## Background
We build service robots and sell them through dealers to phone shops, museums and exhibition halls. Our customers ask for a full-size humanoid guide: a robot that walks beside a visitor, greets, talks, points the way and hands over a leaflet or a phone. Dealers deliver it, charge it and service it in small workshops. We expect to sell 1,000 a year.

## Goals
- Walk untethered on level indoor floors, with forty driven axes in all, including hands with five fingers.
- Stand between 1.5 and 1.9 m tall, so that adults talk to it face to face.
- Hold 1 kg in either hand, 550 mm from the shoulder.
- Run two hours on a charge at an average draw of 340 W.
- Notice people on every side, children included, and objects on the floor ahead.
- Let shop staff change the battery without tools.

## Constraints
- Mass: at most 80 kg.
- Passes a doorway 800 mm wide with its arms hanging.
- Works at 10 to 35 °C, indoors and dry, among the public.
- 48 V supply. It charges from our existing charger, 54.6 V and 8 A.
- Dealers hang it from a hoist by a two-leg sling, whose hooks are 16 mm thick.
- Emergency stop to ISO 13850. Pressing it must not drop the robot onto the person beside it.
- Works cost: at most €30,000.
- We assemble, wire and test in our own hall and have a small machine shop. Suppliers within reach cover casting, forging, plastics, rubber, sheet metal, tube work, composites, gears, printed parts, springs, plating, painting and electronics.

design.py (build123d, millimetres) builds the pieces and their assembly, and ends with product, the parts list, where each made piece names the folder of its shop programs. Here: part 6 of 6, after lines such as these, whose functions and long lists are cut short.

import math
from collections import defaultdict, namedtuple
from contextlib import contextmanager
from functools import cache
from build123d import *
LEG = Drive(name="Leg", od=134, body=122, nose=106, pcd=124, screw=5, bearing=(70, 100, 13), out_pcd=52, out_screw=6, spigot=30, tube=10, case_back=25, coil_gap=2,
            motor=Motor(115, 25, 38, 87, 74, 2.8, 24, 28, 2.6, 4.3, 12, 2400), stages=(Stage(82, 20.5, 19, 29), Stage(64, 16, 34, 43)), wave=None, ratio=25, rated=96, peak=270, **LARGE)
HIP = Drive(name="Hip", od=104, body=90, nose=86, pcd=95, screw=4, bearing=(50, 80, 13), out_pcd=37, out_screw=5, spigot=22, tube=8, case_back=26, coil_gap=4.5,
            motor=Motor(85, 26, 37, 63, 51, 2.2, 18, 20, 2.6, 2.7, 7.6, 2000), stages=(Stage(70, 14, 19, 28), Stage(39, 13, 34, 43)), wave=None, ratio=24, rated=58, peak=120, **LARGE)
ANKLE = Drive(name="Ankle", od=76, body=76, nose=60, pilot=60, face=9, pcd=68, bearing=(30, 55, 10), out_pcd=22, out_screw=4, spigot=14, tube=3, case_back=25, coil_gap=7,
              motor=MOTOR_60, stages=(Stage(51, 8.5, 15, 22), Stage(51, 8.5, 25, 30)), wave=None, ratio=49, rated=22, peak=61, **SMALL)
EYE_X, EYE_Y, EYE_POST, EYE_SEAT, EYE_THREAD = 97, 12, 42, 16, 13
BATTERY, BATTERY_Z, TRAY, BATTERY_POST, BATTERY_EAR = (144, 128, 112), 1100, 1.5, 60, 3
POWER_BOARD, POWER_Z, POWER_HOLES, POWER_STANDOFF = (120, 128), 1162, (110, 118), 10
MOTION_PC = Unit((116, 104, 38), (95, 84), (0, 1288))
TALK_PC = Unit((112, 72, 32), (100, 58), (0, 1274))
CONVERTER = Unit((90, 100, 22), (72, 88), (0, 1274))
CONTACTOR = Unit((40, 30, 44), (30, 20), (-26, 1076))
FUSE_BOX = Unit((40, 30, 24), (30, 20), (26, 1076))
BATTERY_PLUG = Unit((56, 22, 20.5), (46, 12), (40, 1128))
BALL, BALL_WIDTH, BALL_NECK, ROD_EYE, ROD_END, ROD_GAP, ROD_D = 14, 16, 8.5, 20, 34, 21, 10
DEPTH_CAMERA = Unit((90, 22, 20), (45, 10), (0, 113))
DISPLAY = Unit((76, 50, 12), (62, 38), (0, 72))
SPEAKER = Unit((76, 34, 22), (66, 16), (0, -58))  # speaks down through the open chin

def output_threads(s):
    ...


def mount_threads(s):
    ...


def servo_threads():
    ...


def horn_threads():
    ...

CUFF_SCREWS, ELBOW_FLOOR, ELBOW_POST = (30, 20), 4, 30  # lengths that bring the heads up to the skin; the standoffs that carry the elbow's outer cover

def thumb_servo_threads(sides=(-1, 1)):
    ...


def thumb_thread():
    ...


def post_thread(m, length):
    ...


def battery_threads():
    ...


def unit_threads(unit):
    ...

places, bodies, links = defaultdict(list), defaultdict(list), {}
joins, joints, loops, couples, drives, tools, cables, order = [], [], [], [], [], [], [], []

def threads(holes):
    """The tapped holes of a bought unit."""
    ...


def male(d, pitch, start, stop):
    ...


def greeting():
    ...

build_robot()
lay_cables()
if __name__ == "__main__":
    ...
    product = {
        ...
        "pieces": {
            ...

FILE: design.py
            "Leg reducer carrier": {"bought": "planetary reducer, two stages, 25 to 1, 270 N m peak", "material": "alloy steel", "finish": "steel", "grams": 400, "threads": threads(output_threads(LEG))},
            "Leg reducer sun": {"bought": "planetary reducer, two stages, 25 to 1, 270 N m peak", "material": "alloy steel", "finish": "ground steel", "grams": 20},
            "Hip reducer case": {"bought": "planetary reducer, two stages, 24 to 1, 120 N m peak", "material": "aluminium with steel rings", "finish": "blackened steel", "grams": 240, "threads": threads(mount_threads(HIP))},
            "Hip reducer carrier": {"bought": "planetary reducer, two stages, 24 to 1, 120 N m peak", "material": "alloy steel", "finish": "steel", "grams": 230, "threads": threads(output_threads(HIP))},
            "Hip reducer sun": {"bought": "planetary reducer, two stages, 24 to 1, 120 N m peak", "material": "alloy steel", "finish": "ground steel", "grams": 18},
            "Ankle reducer case": {"bought": "planetary reducer, two stages, 49 to 1, 61 N m peak", "material": "aluminium with steel rings", "finish": "blackened steel", "grams": 130, "threads": threads(mount_threads(ANKLE))},
            "Ankle reducer carrier": {"bought": "planetary reducer, two stages, 49 to 1, 61 N m peak", "material": "alloy steel", "finish": "steel", "grams": 120, "threads": threads(output_threads(ANKLE))},
            "Ankle reducer sun": {"bought": "planetary reducer, two stages, 49 to 1, 61 N m peak", "material": "alloy steel", "finish": "ground steel", "grams": 8},
            "Arm circular spline": {"bought": "strain wave reducer, cup component set 17, 100 to 1, 24 N m, bore 12", "material": "alloy steel", "finish": "steel", "grams": 75},
            "Arm flexspline": {"bought": "strain wave reducer, cup component set 17, 100 to 1, 24 N m, bore 12", "material": "alloy steel", "finish": "steel", "grams": 30},
            "Arm wave generator": {"bought": "strain wave reducer, cup component set 17, 100 to 1, 24 N m, bore 12", "material": "alloy steel", "finish": "steel", "grams": 45},
            "Arm gear case": {"folder": "arm_gear_case", "material": "aluminium 7075-T6", "finish": "black anodised aluminium"},
            "Arm output flange": {"folder": "arm_output_flange", "material": "aluminium 7075-T6", "finish": "aluminium"},
            "Forearm circular spline": {"bought": "strain wave reducer, cup component set 14, 100 to 1, 7.8 N m, bore 12", "material": "alloy steel", "finish": "steel", "grams": 45},
            "Forearm flexspline": {"bought": "strain wave reducer, cup component set 14, 100 to 1, 7.8 N m, bore 12", "material": "alloy steel", "finish": "steel", "grams": 18},
            "Forearm wave generator": {"bought": "strain wave reducer, cup component set 14, 100 to 1, 7.8 N m, bore 12", "material": "alloy steel", "finish": "steel", "grams": 27},
            "Forearm gear case": {"folder": "forearm_gear_case", "material": "aluminium 7075-T6", "finish": "black anodised aluminium"},
            "Forearm output flange": {"folder": "forearm_output_flange", "material": "aluminium 7075-T6", "finish": "aluminium"},
            "Small rotor bearing outer ring": {"bought": "ball bearing 6801 ZZ, 12 x 21 x 5", "material": "bearing steel", "finish": "ground steel"},
            "Small rotor bearing inner ring": {"bought": "ball bearing 6801 ZZ, 12 x 21 x 5", "material": "bearing steel", "finish": "ground steel"},
            "Small rotor magnet": {"bought": "two-track nonius encoder ring 24 on a steel hub, bore 12, poles 1.3 wide", "material": "bonded ferrite on steel", "finish": "nickel", "grams": 3},
            "Small end cap": {"folder": "small_end_cap", "material": "PC-ABS V0", "finish": "black plastic"},
            "Small driver board": {"folder": "small_driver_board", "material": "FR4", "finish": "green"},
            "Small bus socket": {"bought": "keyed lying board socket, XT30 power pair and 2 signal ways, 15 A, 30 A peak", "material": "PA6", "finish": "black plastic", "grams": 2},
            "Small bus plug": {"bought": "keyed cable plug, XT30 power pair and 2 signal ways, 15 A, 30 A peak", "material": "PA6", "finish": "black plastic", "grams": 3},
            "Small gap pad": {"bought": "thermal gap pad 3 thick, 3 W/m K, die-cut", "material": "silicone rubber", "finish": "grey rubber", "grams": 2},
            "Large rotor bearing outer ring": {"bought": "ball bearing 6803 ZZ, 17 x 26 x 5", "material": "bearing steel", "finish": "ground steel"},
            "Large rotor bearing inner ring": {"bought": "ball bearing 6803 ZZ, 17 x 26 x 5", "material": "bearing steel", "finish": "ground steel"},
            "Large rotor magnet": {"bought": "two-track nonius encoder ring 30 on a steel hub, bore 17, poles 1.3 wide", "material": "bonded ferrite on steel", "finish": "nickel", "grams": 4},
            "Large end cap": {"folder": "large_end_cap", "material": "PC-ABS V0", "finish": "black plastic"},
            "Large driver board": {"folder": "large_driver_board", "material": "FR4", "finish": "green"},
            "Large bus socket": {"bought": "keyed lying board socket, XT60 power pair and 2 signal ways, 30 A, 60 A peak", "material": "PA6", "finish": "black plastic", "grams": 5},
            "Large bus plug": {"bought": "keyed cable plug, XT60 power pair and 2 signal ways, 30 A, 60 A peak", "material": "PA6", "finish": "black plastic", "grams": 7},
            "Large gap pad": {"bought": "thermal gap pad 3 thick, 3 W/m K, die-cut", "material": "silicone rubber", "finish": "grey rubber", "grams": 3},
            "Output magnet": {"bought": "two-track nonius encoder ring 14 x 24 x 1, poles 1.3 wide", "material": "bonded ferrite on steel", "finish": "nickel", "grams": 1.6},
            "Encoder hub 3": {"folder": "encoder_hub_3", "material": "stainless steel 303", "finish": "steel"},
            "Encoder hub 8": {"folder": "encoder_hub_8", "material": "stainless steel 303", "finish": "steel"},
            "Encoder hub 10": {"folder": "encoder_hub_10", "material": "stainless steel 303", "finish": "steel"},
            "Cable clip": {"bought": "self-adhesive cable clip 5", "material": "PA6", "finish": "black plastic"},
            "Board spacer": {"bought": "spacer sleeve 2.7 x 5 x 3", "material": "aluminium", "finish": "aluminium"},
            "Pelvis block": {"folder": "pelvis_block", "material": "aluminium 7075-T6", "finish": "black anodised aluminium"},
            "Pelvis plate": {"folder": "pelvis_plate", "material": "aluminium 7075-T6", "finish": "black anodised aluminium"},
            "Chest plate front": {"folder": "chest_plate_front", "material": "aluminium 7075-T6", "finish": "black anodised aluminium"},
            "Chest plate back": {"folder": "chest_plate_back", "material": "aluminium 7075-T6", "finish": "black anodised aluminium"},
            "Shoulder mount": {"folder": "shoulder_mount", "material": "aluminium 7075-T6", "finish": "black anodised aluminium"},
            "Neck deck": {"folder": "neck_deck", "material": "aluminium 7075-T6", "finish": "black anodised aluminium"},
            "Fan mount": {"folder": "fan_mount", "material": "aluminium 6061-T6", "finish": "black anodised aluminium"},
            "Eye post": {"folder": "eye_post", "material": "stainless steel 303", "finish": "steel"},
            "Battery tray": {"folder": "battery_tray", "material": "aluminium 5052-H32", "finish": "aluminium"},
            "Lifting eye": {"bought": "eye bolt M8 x 13, 140 kg, stainless A2", "material": "stainless steel", "finish": "chrome", "grams": 45, "threads": [male(8, 1.25, -EYE_THREAD, 0)]},
            "Fan": {"bought": "fan 50 x 50 x 10, 12 V 1 W, 18 m3/h", "material": "PBT", "finish": "black plastic", "grams": 18},
            "Battery": {"bought": "lithium battery pack 48 V 14.4 Ah, 13S3P, 90 A, with protection board, thermistor, CAN, on-off button and 54.6 V 8 A charge socket", "material": "lithium cells in aluminium", "finish": "dark grey paint", "grams": 4300, "threads": threads(battery_threads())},
            "Battery plug": {"bought": "blind-mate drawer plug with floating contacts, 2 power ways of 90 A and 4 signal ways", "material": "PA6", "finish": "black plastic", "grams": 40, "threads": threads(unit_threads(BATTERY_PLUG))},
            "Battery post": {"bought": "hexagon standoff M4 x 60, male and female, stainless", "material": "stainless steel", "finish": "steel", "grams": 25, "threads": [male(4, 0.7, -6, 0), *threads(post_thread(4, BATTERY_POST))]},
            "Elbow post": {"bought": "hexagon standoff M3 x 30, male and female", "material": "steel", "finish": "zinc steel", "threads": [male(3, 0.5, -6, 0), *threads(post_thread(3, ELBOW_POST))]},
            "Thumb screw": {"bought": "knurled thumb screw M4 x 10 with a high collar, stainless", "material": "stainless steel", "finish": "steel", "grams": 15, "threads": [male(4, 0.7, -10, 0)]},
            "Motion computer": {"bought": "motion computer 12 V 40 W with heat sink and five CAN ports", "material": "aluminium", "finish": "aluminium", "grams": 620, "threads": threads(unit_threads(MOTION_PC))},
            "Speech computer": {"bought": "speech and vision computer 12 V 25 W with heat sink", "material": "aluminium", "finish": "aluminium", "grams": 380, "threads": threads(unit_threads(TALK_PC))},
            "Converter": {"bought": "DC converter 48 V to 12 V 15 A", "material": "aluminium", "finish": "aluminium", "grams": 350, "threads": threads(unit_threads(CONVERTER))},
            "Contactor": {"bought": "DC contactor 60 V 100 A with precharge, coil 48 V", "material": "ABS", "finish": "black plastic", "grams": 130, "threads": threads(unit_threads(CONTACTOR))},
            "Main fuse": {"bought": "fuse holder with fuses 58 V, 80 A and 7.5 A", "material": "ABS", "finish": "black plastic", "grams": 45, "threads": threads(unit_threads(FUSE_BOX))},
            "Brake resistor": {"bought": "aluminium-clad brake resistor 3.3 ohm, 1200 J in a second", "material": "aluminium", "finish": "aluminium", "grams": 32},
            "Speaker": {"bought": "speaker box with amplifier, USB 5 V 5 W", "material": "ABS", "finish": "black plastic", "grams": 70, "threads": threads(unit_threads(SPEAKER))},
            "Face display": {"bought": "display module 3.2 inch, 5 V 1 W", "material": "ABS", "finish": "black plastic", "grams": 45, "threads": threads(unit_threads(DISPLAY))},
            "Scanner": {"bought": "laser scanner, 360 degrees, 12 m, 5 V 1.5 W", "material": "ABS", "finish": "black plastic", "grams": 47},
            "Depth camera": {"bought": "stereo depth camera 5 V 2 W", "material": "aluminium", "finish": "black paint", "grams": 72, "threads": threads(unit_threads(DEPTH_CAMERA))},
            "USB plug": {"bought": "USB-C plug, moulded on its lead", "material": "PVC", "finish": "black plastic", "grams": 2},
            "Microphone bar": {"bought": "linear array of four microphones, USB 5 V", "material": "FR4", "finish": "green", "grams": 12},
            "Light bar": {"bought": "LED bar, cyan, USB 5 V 1 W", "material": "FR4", "finish": "#7df0ff plastic", "grams": 4},
            "Hand controller": {"bought": "CAN hub for six bus servos, 12 V 3 A", "material": "FR4", "finish": "green", "grams": 6},
            "Hand converter": {"bought": "DC converter 48 V to 12 V 3.3 A, 1 x 1 inch, metal case", "material": "aluminium", "finish": "black anodised aluminium", "grams": 20},
            "Inertial unit": {"bought": "inertial measuring unit 5 V", "material": "aluminium", "finish": "orange paint", "grams": 20},
            "Stop button": {"bought": "emergency stop 16 mm, 30 head, twist release, 2 NC", "material": "PA6", "finish": "red plastic", "grams": 22, "threads": [male(16, 1, -12, 0)]},
            "Stop button nut": {"bought": "panel nut M16 x 1", "material": "PA6", "finish": "black plastic", "grams": 2, "threads": [{**male(16, 1, 0, 4), "male": False}]},
            "Standoff": {"bought": "hexagon standoff M3 x 10, female", "material": "brass", "finish": "brass", "grams": 2, "threads": [{**male(3, 0.5, 0, POWER_STANDOFF), "male": False}]},
            "Power board": {"folder": "power_board", "material": "FR4", "finish": "green"},
            "Chest cover": {"folder": "chest_cover", "material": "PC-ABS", "finish": "#f1f0f4 paint"},
            "Back cover": {"folder": "back_cover", "material": "PC-ABS", "finish": "#f1f0f4 paint"},
            "Battery door": {"folder": "battery_door", "material": "PC-ABS", "finish": "#f1f0f4 paint"},
            "Light guide": {"folder": "light_guide", "material": "PC", "finish": "#7df0ff plastic"},
            "Armpit panel left": {"folder": "armpit_panel_left", "material": "aluminium 5052-H32", "finish": "#f1f0f4 paint"},
            "Armpit panel right": {"folder": "armpit_panel_right", "material": "aluminium 5052-H32", "finish": "#f1f0f4 paint"},
            "Waist cover front": {"folder": "waist_cover_front", "material": "PC-ABS", "finish": "#54464f paint"},
            "Waist cover rear": {"folder": "waist_cover_rear", "material": "PC-ABS", "finish": "#54464f paint"},
            "Camera bracket": {"folder": "camera_bracket", "material": "aluminium 5052-H32", "finish": "black anodised aluminium"},
            "Collar": {"folder": "collar", "material": "PC-ABS", "finish": "#3d3945 paint"},
            "Fisheye camera": {"bought": "fisheye camera module, barrel M12 x 0.5, USB 5 V", "material": "glass and aluminium", "finish": "black paint", "grams": 8, "threads": [male(12, 0.5, -18, -4)]},
            "Lens ring": {"bought": "lock ring M12 x 0.5", "material": "aluminium", "finish": "black anodised aluminium", "grams": 1, "threads": [{**male(12, 0.5, 0, 4), "male": False}]},
            "Servo case": {"bought": "servo actuator 36 x 39 with planetary gearbox and encoder, 48 V, 6 N m peak, CAN", "material": "aluminium", "finish": "black anodised aluminium", "grams": 125, "threads": threads(servo_threads())},
            "Servo output": {"bought": "servo actuator 36 x 39 with planetary gearbox and encoder, 48 V, 6 N m peak, CAN", "material": "alloy steel", "finish": "steel", "grams": 25, "threads": threads(horn_threads())},
            "Neck bracket": {"folder": "neck_bracket", "material": "aluminium 7075-T6", "finish": "black anodised aluminium"},
            "Head carrier": {"folder": "head_carrier", "material": "aluminium 7075-T6", "finish": "black anodised aluminium"},
            "Head deck": {"folder": "head_deck", "material": "aluminium 5052-H32", "finish": "aluminium"},
            "Neck shroud front": {"folder": "neck_shroud_front", "material": "PC-ABS", "finish": "black paint"},
            "Neck shroud rear": {"folder": "neck_shroud_rear", "material": "PC-ABS", "finish": "black paint"},
            "Head side left": {"folder": "head_side_left", "material": "PC-ABS", "finish": "#f1f0f4 paint"},
            "Head side right": {"folder": "head_side_right", "material": "PC-ABS", "finish": "#f1f0f4 paint"},
            "Crown": {"folder": "crown", "material": "PC-ABS", "finish": "black paint"},
            "Visor": {"folder": "visor", "material": "PC", "finish": "black plastic"},
            "Hip roll bracket": {"folder": "hip_roll_bracket", "material": "aluminium 7075-T6", "finish": "black anodised aluminium"},
            "Hip yaw drum": {"folder": "hip_yaw_drum", "material": "PC-ABS V0", "finish": "black plastic"},
            "Hip pitch drum": {"folder": "hip_pitch_drum", "material": "PC-ABS V0", "finish": "black plastic"},
            "Hip yaw bracket left": {"folder": "hip_yaw_bracket_left", "material": "aluminium 7075-T6", "finish": "black anodised aluminium"},
            "Hip yaw bracket right": {"folder": "hip_yaw_bracket_right", "material": "aluminium 7075-T6", "finish": "black anodised aluminium"},
            "Inner thigh frame left": {"folder": "inner_thigh_frame_left", "material": "aluminium 7075-T6", "finish": "black anodised aluminium"},
            "Inner thigh frame right": {"folder": "inner_thigh_frame_right", "material": "aluminium 7075-T6", "finish": "black anodised aluminium"},
            "Outer thigh frame left": {"folder": "outer_thigh_frame_left", "material": "aluminium 7075-T6", "finish": "black anodised aluminium"},
            "Outer thigh frame right": {"folder": "outer_thigh_frame_right", "material": "aluminium 7075-T6", "finish": "black anodised aluminium"},
            "Knee crank": {"folder": "knee_crank", "material": "alloy steel 42CrMo4", "finish": "blackened steel"},
            "Circlip 16": {"bought": "shaft circlip DIN 471 16 x 1, groove 15.2 x 1.1", "material": "spring steel", "finish": "blackened steel", "flexible": True},
            "Knee link": {"folder": "knee_link", "material": "alloy steel 42CrMo4", "finish": "blackened steel"},
            "Link bush": {"bought": "steel-backed composite bush 16 x 18 x 10, 250 N/mm2", "material": "bronze with PTFE", "finish": "bronze", "grams": 4},
            "Lever pin": {"folder": "lever_pin", "material": "case-hardening steel 16MnCr5", "finish": "ground steel"},
            "Knee head": {"folder": "knee_head", "material": "aluminium 7075-T6", "finish": "black anodised aluminium"},
            "Knee shaft": {"folder": "knee_shaft", "material": "alloy steel 42CrMo4", "finish": "blackened steel"},
            "Knee bearing outer ring": {"bought": "double-row ball bearing 4203 2RS, 17 x 40 x 16", "material": "bearing steel", "finish": "ground steel"},
            "Knee bearing inner ring": {"bought": "double-row ball bearing 4203 2RS, 17 x 40 x 16", "material": "bearing steel", "finish": "ground steel"},
            "Knee washer": {"bought": "large washer 6.4 x 24 x 2", "material": "steel", "finish": "zinc steel"},
            "Thigh cover front left": {"folder": "thigh_cover_front_left", "material": "PC-ABS", "finish": "#f1f0f4 paint"},
            "Thigh cover front right": {"folder": "thigh_cover_front_right", "material": "PC-ABS", "finish": "#f1f0f4 paint"},
            "Thigh cover rear left": {"folder": "thigh_cover_rear_left", "material": "PC-ABS", "finish": "#f1f0f4 paint"},
            "Thigh cover rear right": {"folder": "thigh_cover_rear_right", "material": "PC-ABS", "finish": "#f1f0f4 paint"},
            "Shin plate": {"folder": "shin_plate", "material": "aluminium 7075-T6", "finish": "black anodised aluminium"},
            "Shin spacer": {"folder": "shin_spacer", "material": "aluminium 6061-T6", "finish": "black anodised aluminium"},
            "Shin cover front": {"folder": "shin_cover_front", "material": "PC-ABS", "finish": "#f1f0f4 paint"},
            "Shin cover rear left": {"folder": "shin_cover_rear_left", "material": "PC-ABS", "finish": "#f1f0f4 paint"},
            "Shin cover rear right": {"folder": "shin_cover_rear_right", "material": "PC-ABS", "finish": "#f1f0f4 paint"},
            "Ankle crank": {"folder": "ankle_crank", "material": "aluminium 7075-T6", "finish": "#f1f0f4 paint"},
            "Short ankle rod": {"folder": "short_ankle_rod", "material": "aluminium 7075-T6", "finish": "#f1f0f4 paint"},
            "Long ankle rod": {"folder": "long_ankle_rod", "material": "aluminium 7075-T6", "finish": "#f1f0f4 paint"},
            "Rod end": {"bought": "wide-angle rod end M6, male, bore 6, 28 deg, 6 kN", "material": "zinc steel", "finish": "blackened steel", "grams": 13, "threads": [male(6, 1, -ROD_END, -14)]},
            "Rod end ball": {"bought": "wide-angle rod end M6, male, bore 6, 28 deg, 6 kN", "material": "bearing steel", "finish": "chrome", "grams": 8},
            "Lock nut": {"bought": "ISO4035 M6"},
            "Ankle cross": {"folder": "ankle_cross", "material": "alloy steel 42CrMo4", "finish": "blackened steel"},
            "Foot yoke": {"folder": "foot_yoke", "material": "aluminium 7075-T6", "finish": "black anodised aluminium"},
            "Heel shaft": {"folder": "heel_shaft", "material": "alloy steel 42CrMo4", "finish": "blackened steel"},
            "Foot plate": {"folder": "foot_plate", "material": "aluminium 7075-T6", "finish": "black anodised aluminium"},
            "Sole": {"folder": "sole", "material": "rubber NR", "finish": "black rubber"},
            "Shoe": {"folder": "shoe", "material": "PC-ABS", "finish": "#f1f0f4 paint"},
            "Ankle bush": {"bought": "flanged composite bush 10 x 12 x 7", "material": "bronze with PTFE", "finish": "bronze", "grams": 3},
            "Shoulder screw": {"bought": "low-head shoulder screw 10 x 10, M8, 12.9", "material": "alloy steel", "finish": "steel", "grams": 18, "threads": [male(8, 1.25, -10, 0)]},
            "Shoulder bracket": {"folder": "shoulder_bracket", "material": "aluminium 7075-T6", "finish": "black anodised aluminium"},
            "Shoulder cap left": {"folder": "shoulder_cap_left", "material": "PC-ABS", "finish": "#f1f0f4 paint"},
            "Shoulder cap right": {"folder": "shoulder_cap_right", "material": "PC-ABS", "finish": "#f1f0f4 paint"},
            "Upper arm bracket": {"folder": "upper_arm_bracket", "material": "aluminium 7075-T6", "finish": "black anodised aluminium"},
            "Upper arm cover front left": {"folder": "upper_arm_cover_front_left", "material": "PC-ABS", "finish": "#f1f0f4 paint"},
            "Upper arm cover front right": {"folder": "upper_arm_cover_front_right", "material": "PC-ABS", "finish": "#f1f0f4 paint"},
            "Upper arm cover rear left": {"folder": "upper_arm_cover_rear_left", "material": "PC-ABS", "finish": "#f1f0f4 paint"},
            "Upper arm cover rear right": {"folder": "upper_arm_cover_rear_right", "material": "PC-ABS", "finish": "#f1f0f4 paint"},
            "Elbow bracket left": {"folder": "elbow_bracket_left", "material": "aluminium 7075-T6", "finish": "black anodised aluminium"},
            "Elbow bracket right": {"folder": "elbow_bracket_right", "material": "aluminium 7075-T6", "finish": "black anodised aluminium"},
            "Elbow cover inner left": {"folder": "elbow_cover_inner_left", "material": "PC-ABS", "finish": "#f1f0f4 paint"},
            "Elbow cover inner right": {"folder": "elbow_cover_inner_right", "material": "PC-ABS", "finish": "#f1f0f4 paint"},
            "Elbow cover outer left": {"folder": "elbow_cover_outer_left", "material": "PC-ABS", "finish": "#f1f0f4 paint"},
            "Elbow cover outer right": {"folder": "elbow_cover_outer_right", "material": "PC-ABS", "finish": "#f1f0f4 paint"},
            "Forearm bracket left": {"folder": "forearm_bracket_left", "material": "aluminium 7075-T6", "finish": "black anodised aluminium"},
            "Forearm bracket right": {"folder": "forearm_bracket_right", "material": "aluminium 7075-T6", "finish": "black anodised aluminium"},
            "Cuff cover inner left": {"folder": "cuff_cover_inner_left", "material": "PC-ABS", "finish": "#f1f0f4 paint"},
            "Cuff cover inner right": {"folder": "cuff_cover_inner_right", "material": "PC-ABS", "finish": "#f1f0f4 paint"},
            "Cuff cover outer left": {"folder": "cuff_cover_outer_left", "material": "PC-ABS", "finish": "#f1f0f4 paint"},
            "Cuff cover outer right": {"folder": "cuff_cover_outer_right", "material": "PC-ABS", "finish": "#f1f0f4 paint"},
            "Wrist fork": {"folder": "wrist_fork", "material": "aluminium 7075-T6", "finish": "black anodised aluminium"},
            "Wrist gimbal left": {"folder": "wrist_gimbal_left", "material": "aluminium 7075-T6", "finish": "black anodised aluminium"},
            "Wrist gimbal right": {"folder": "wrist_gimbal_right", "material": "aluminium 7075-T6", "finish": "black anodised aluminium"},
            "Wrist crank": {"folder": "wrist_crank", "material": "aluminium 7075-T6", "finish": "black anodised aluminium"},
            "Wrist link": {"folder": "wrist_link", "material": "stainless steel 304", "finish": "steel"},
            "Forearm cover": {"folder": "forearm_cover", "material": "PC-ABS", "finish": "#f1f0f4 paint"},
            "Hand adapter": {"folder": "hand_adapter", "material": "aluminium 7075-T6", "finish": "black anodised aluminium"},
            "Wrist bush": {"bought": "flanged bush 4 x 5.5 x 6", "material": "bronze with PTFE", "finish": "bronze", "grams": 1},
            "Link screw": {"bought": "low-head shoulder screw 4 x 2.5, M3, 12.9", "material": "alloy steel", "finish": "steel", "grams": 1, "threads": [male(3, 0.5, -4, 0)]},
            "Palm left": {"folder": "palm_left", "material": "aluminium A380", "finish": "black paint"},
            "Palm right": {"folder": "palm_right", "material": "aluminium A380", "finish": "black paint"},
            "Hand back left": {"folder": "hand_back_left", "material": "PC-ABS", "finish": "#f1f0f4 paint"},
            "Hand back right": {"folder": "hand_back_right", "material": "PC-ABS", "finish": "#f1f0f4 paint"},
            "Thumb base": {"folder": "thumb_base", "material": "aluminium A380", "finish": "black paint"},
            "Phalanx": {"folder": "phalanx", "material": "aluminium A380", "finish": "black paint"},
            "Thumb phalanx": {"folder": "thumb_phalanx", "material": "aluminium A380", "finish": "black paint"},
            "Tip bone": {"folder": "tip_bone", "material": "aluminium A380", "finish": "black paint"},
            "Fingertip": {"folder": "fingertip", "material": "rubber NR", "finish": "black rubber"},
            "Short fingertip": {"folder": "short_fingertip", "material": "rubber NR", "finish": "black rubber"},
            "Thumb tip": {"folder": "thumb_tip", "material": "rubber NR", "finish": "black rubber"},
            "Finger link": {"folder": "finger_link", "material": "stainless steel 304", "finish": "steel"},
            "Thumb link": {"folder": "thumb_link", "material": "stainless steel 304", "finish": "steel"},
            "Finger actuator": {"bought": "folded micro linear servo actuator 21 x 13 x 39 with lead screw, 12 V, 130 N, 200 N peak, stroke 15", "material": "aluminium", "finish": "black anodised aluminium", "grams": 28},
            "Finger actuator rod": {"bought": "folded micro linear servo actuator 21 x 13 x 39 with lead screw, 12 V, 130 N, 200 N peak, stroke 15", "material": "stainless steel", "finish": "steel", "grams": 2},
            "Thumb servo": {"bought": "micro servo with metal gears, 12 V, 1 N m peak", "material": "aluminium", "finish": "black anodised aluminium", "grams": 18, "threads": threads(thumb_servo_threads())},
            "Thumb servo shaft": {"bought": "micro servo with metal gears, 12 V, 1 N m peak", "material": "steel", "finish": "steel", "grams": 2, "threads": threads(thumb_thread())},
            "Dowel 3x6": {"bought": "ISO2338 3x6"},
            "Dowel 4x12": {"bought": "ISO2338 4x12"},
            "Dowel 5x16": {"bought": "ISO2338 5x16"},
            "Dowel 8x16": {"bought": "ISO2338 8x16"},
            "Insert M2.5": {"bought": "INSERT M2.5x4"},
            "Insert M3": {"bought": "INSERT M3x5"},
            "Insert M4": {"bought": "INSERT M4x6"},
            "Set screw M2x3": {"bought": "ISO4026 M2x3"},
            "Screw M2x6": {"bought": "ISO4762 M2x6"},
            "Screw M2.5x8": {"bought": "ISO4762 M2.5x8"},
            "Screw M2.5x12": {"bought": "ISO4762 M2.5x12"},
            "Screw M2.5x16": {"bought": "ISO4762 M2.5x16"},
            "Screw M2.5x20": {"bought": "ISO4762 M2.5x20"},
            "Screw M3x6": {"bought": "ISO4762 M3x6"},
            "Screw M3x8": {"bought": "ISO4762 M3x8"},
            "Screw M3x10": {"bought": "ISO4762 M3x10"},
            "Screw M3x12": {"bought": "ISO4762 M3x12"},
            "Screw M3x14": {"bought": "ISO4762 M3x14"},
            "Screw M3x16": {"bought": "ISO4762 M3x16"},
            "Screw M3x25": {"bought": "ISO4762 M3x25"},
            "Screw M3x40": {"bought": "ISO4762 M3x40"},
            "Bright screw M3x6": {"bought": "ISO4762 M3x6", "finish": "zinc steel"},
            "Bright screw M3x12": {"bought": "ISO4762 M3x12", "finish": "zinc steel"},
            "Bright screw M3x16": {"bought": "ISO4762 M3x16", "finish": "zinc steel"},
            "Bright screw M3x20": {"bought": "ISO4762 M3x20", "finish": "zinc steel"},
            "Bright screw M3x30": {"bought": "ISO4762 M3x30", "finish": "zinc steel"},
            "Screw M4x6": {"bought": "ISO4762 M4x6"},
            "Screw M4x8": {"bought": "ISO4762 M4x8"},
            "Screw M4x10": {"bought": "ISO4762 M4x10"},
            "Screw M4x12": {"bought": "ISO4762 M4x12"},
            "Screw M4x16": {"bought": "ISO4762 M4x16"},
            "Screw M4x25": {"bought": "ISO4762 M4x25"},
            "Screw M5x10": {"bought": "ISO4762 M5x10"},
            "Screw M5x12": {"bought": "ISO4762 M5x12"},
            "Screw M5x16": {"bought": "ISO4762 M5x16"},
            "Screw M5x20": {"bought": "ISO4762 M5x20"},
            "Screw M6x12": {"bought": "ISO4762 M6x12"},
            "Screw M6x16": {"bought": "ISO4762 M6x16"},
            "Screw M6x25": {"bought": "ISO4762 M6x25"},
            "Grommet 16x7": {"bought": "rubber grommet for a hole of 16 in a panel of 7", "material": "rubber EPDM", "finish": "black rubber"},
            "Grommet 20x3": {"bought": "rubber grommet for a hole of 20 in a panel of 3", "material": "rubber EPDM", "finish": "black rubber"},
            "Grommet 20x4": {"bought": "rubber grommet for a hole of 20 in a panel of 4", "material": "rubber EPDM", "finish": "black rubber"},
            "Grommet 24x3": {"bought": "rubber grommet for a hole of 24 in a panel of 3", "material": "rubber EPDM", "finish": "black rubber"},
            "Pivot pin 4x12": {"bought": "hardened dowel pin 4 m6 x 12, steel, ISO 8734", "material": "hardened steel, 60 HRC", "finish": "ground steel"},
            "Pivot pin 10x55": {"bought": "hardened dowel pin 10 m6 x 55, steel, ISO 8734", "material": "hardened steel, 60 HRC", "finish": "ground steel"},
            "Knurled pin 2x8": {"bought": "hinge pin 2 x 8 with a knurled end, hardened and nickel-plated", "material": "hardened steel, 52 HRC", "finish": "nickel"},
            "Knurled pin 2x16": {"bought": "hinge pin 2 x 16 with a knurled end, hardened and nickel-plated", "material": "hardened steel, 52 HRC", "finish": "nickel"},
            "Knurled pin 2x20": {"bought": "hinge pin 2 x 20 with a knurled end, hardened and nickel-plated", "material": "hardened steel, 52 HRC", "finish": "nickel"},
            "Knurled pin 2x78": {"bought": "hinge pin 2 x 78 with a knurled end, hardened and nickel-plated", "material": "hardened steel, 52 HRC", "finish": "nickel"},
            "Knurled pin 3x16": {"bought": "hinge pin 3 x 16 with a knurled end, hardened and nickel-plated", "material": "hardened steel, 52 HRC", "finish": "nickel"},
            "Knurled pin 3x20": {"bought": "hinge pin 3 x 20 with a knurled end, hardened and nickel-plated", "material": "hardened steel, 52 HRC", "finish": "nickel"},
            "Knurled pin 3x78": {"bought": "hinge pin 3 x 78 with a knurled end, hardened and nickel-plated", "material": "hardened steel, 52 HRC", "finish": "nickel"},
            "Cable bush 12x4": {"bought": "slit push-in rubber cable bush 12 x 4", "material": "rubber EPDM", "finish": "black rubber"},
            "Cable bush 14x6": {"bought": "slit push-in rubber cable bush 14 x 6", "material": "rubber EPDM", "finish": "black rubber"},
            "Cable bush 22x10": {"bought": "slit push-in rubber cable bush 22 x 10", "material": "rubber EPDM", "finish": "black rubber"},
            "Cable bush 30x6": {"bought": "slit push-in rubber cable bush 30 x 6", "material": "rubber EPDM", "finish": "black rubber"},
        },
        "bodies": bodies, "joins": joins, "joints": joints, "loops": loops, "couples": couples, "drives": drives, "tools": tools, "order": order,
        # 48 V drive rail: battery 14.4 Ah, 90 A, with the on-off button -> blind-mating plug -> fuse 80 A -> contactor -> power board, on 10 mm2 leads. Its branches, by peak, fuse and wire:
        #   each thigh (hip pitch, knee, both ankle drives) 60 A, 50 A, 4 mm2; each hip (roll, yaw) 24 A, 20 A, 2 mm2; each arm 20 A, 15 A, 1 mm2; neck 2 A, 5 A, 0.5 mm2. Peaks last two seconds.
        #   The drivers limit what they draw: hip pitch and knee 25 A (51 A to the motor), hip roll and yaw 12 A, ankles 5 A, arm 4 A, forearm 2 A. The motion computer keeps the sum under 80 A.
        # A branch runs with its CAN pair from drive to drive: each lead is soldered to one driver board and plugs into the next, and on the last board a solder jumper puts in the 120 ohm end.
        #   The 1 mm2 leads from hip roll to yaw and from the knee to the ankles leave by a 15 A fuse on the large driver board.
        #   A lead is threaded through its drive's guide tube, given its plug and tested on the bench. Its PTFE wires lie loose in a sleeve, and are drawn as one cable
        # Each joint motor is soldered to the driver board behind it, which reads two absolute nonius rings, the rotor's and the output's. No joint has a brake; without power the drivers short their motors.
        # Braking: over 57 V the power board's chopper puts the brake resistor, 3.3 ohm, on the rail, also with the contactor open.
        # Neck and wrist servos have their own drivers. The converter in each forearm makes 12 V 3.3 A for the hand controller, its five finger actuators and the thumb servo, each on a twin lead.
        # Unswitched 48 V: battery -> fuse 7.5 A -> power board -> fuse 5 A -> safety controller, contactor coil and converter.
        # Stop: two transistors lie in series with the coil. One contact of the button lets the first go after three seconds, in which the robot crouches; the safety controller reads both contacts
        #   and holds the second. It opens on the button, the remote stop or a lost heartbeat, and closes only on a reset from the console. If the rail stays up, it has the pack switch off.
        # The pack reports charge and temperature by CAN. It is charged at 54.6 V, 8 A by the socket in its door, in the robot or out of it.
        # 12 V rail: unswitched 48 V -> converter, 15 A: both computers and both fans.
        # 5 V by USB, 3 A from each computer. Motion computer: inertial unit, floor and fisheye cameras, microphones, light bar. Speech computer: depth camera, display, scanner, speaker.
        "cables": cables,
        "tolerances": {"together": [["Pelvis plate", "Pelvis block"], *[[f"Outer thigh frame {side}", f"Inner thigh frame {side}"] for side in ("left", "right")]]},
        "balances": True,
        "show": [{"move": move, "seconds": seconds} for move, seconds in greeting()],
        "spec": {"grams": 69000, "size": [None, None, 1700], "volts": 48, "watts": 340, "run_hours": 2},
    }
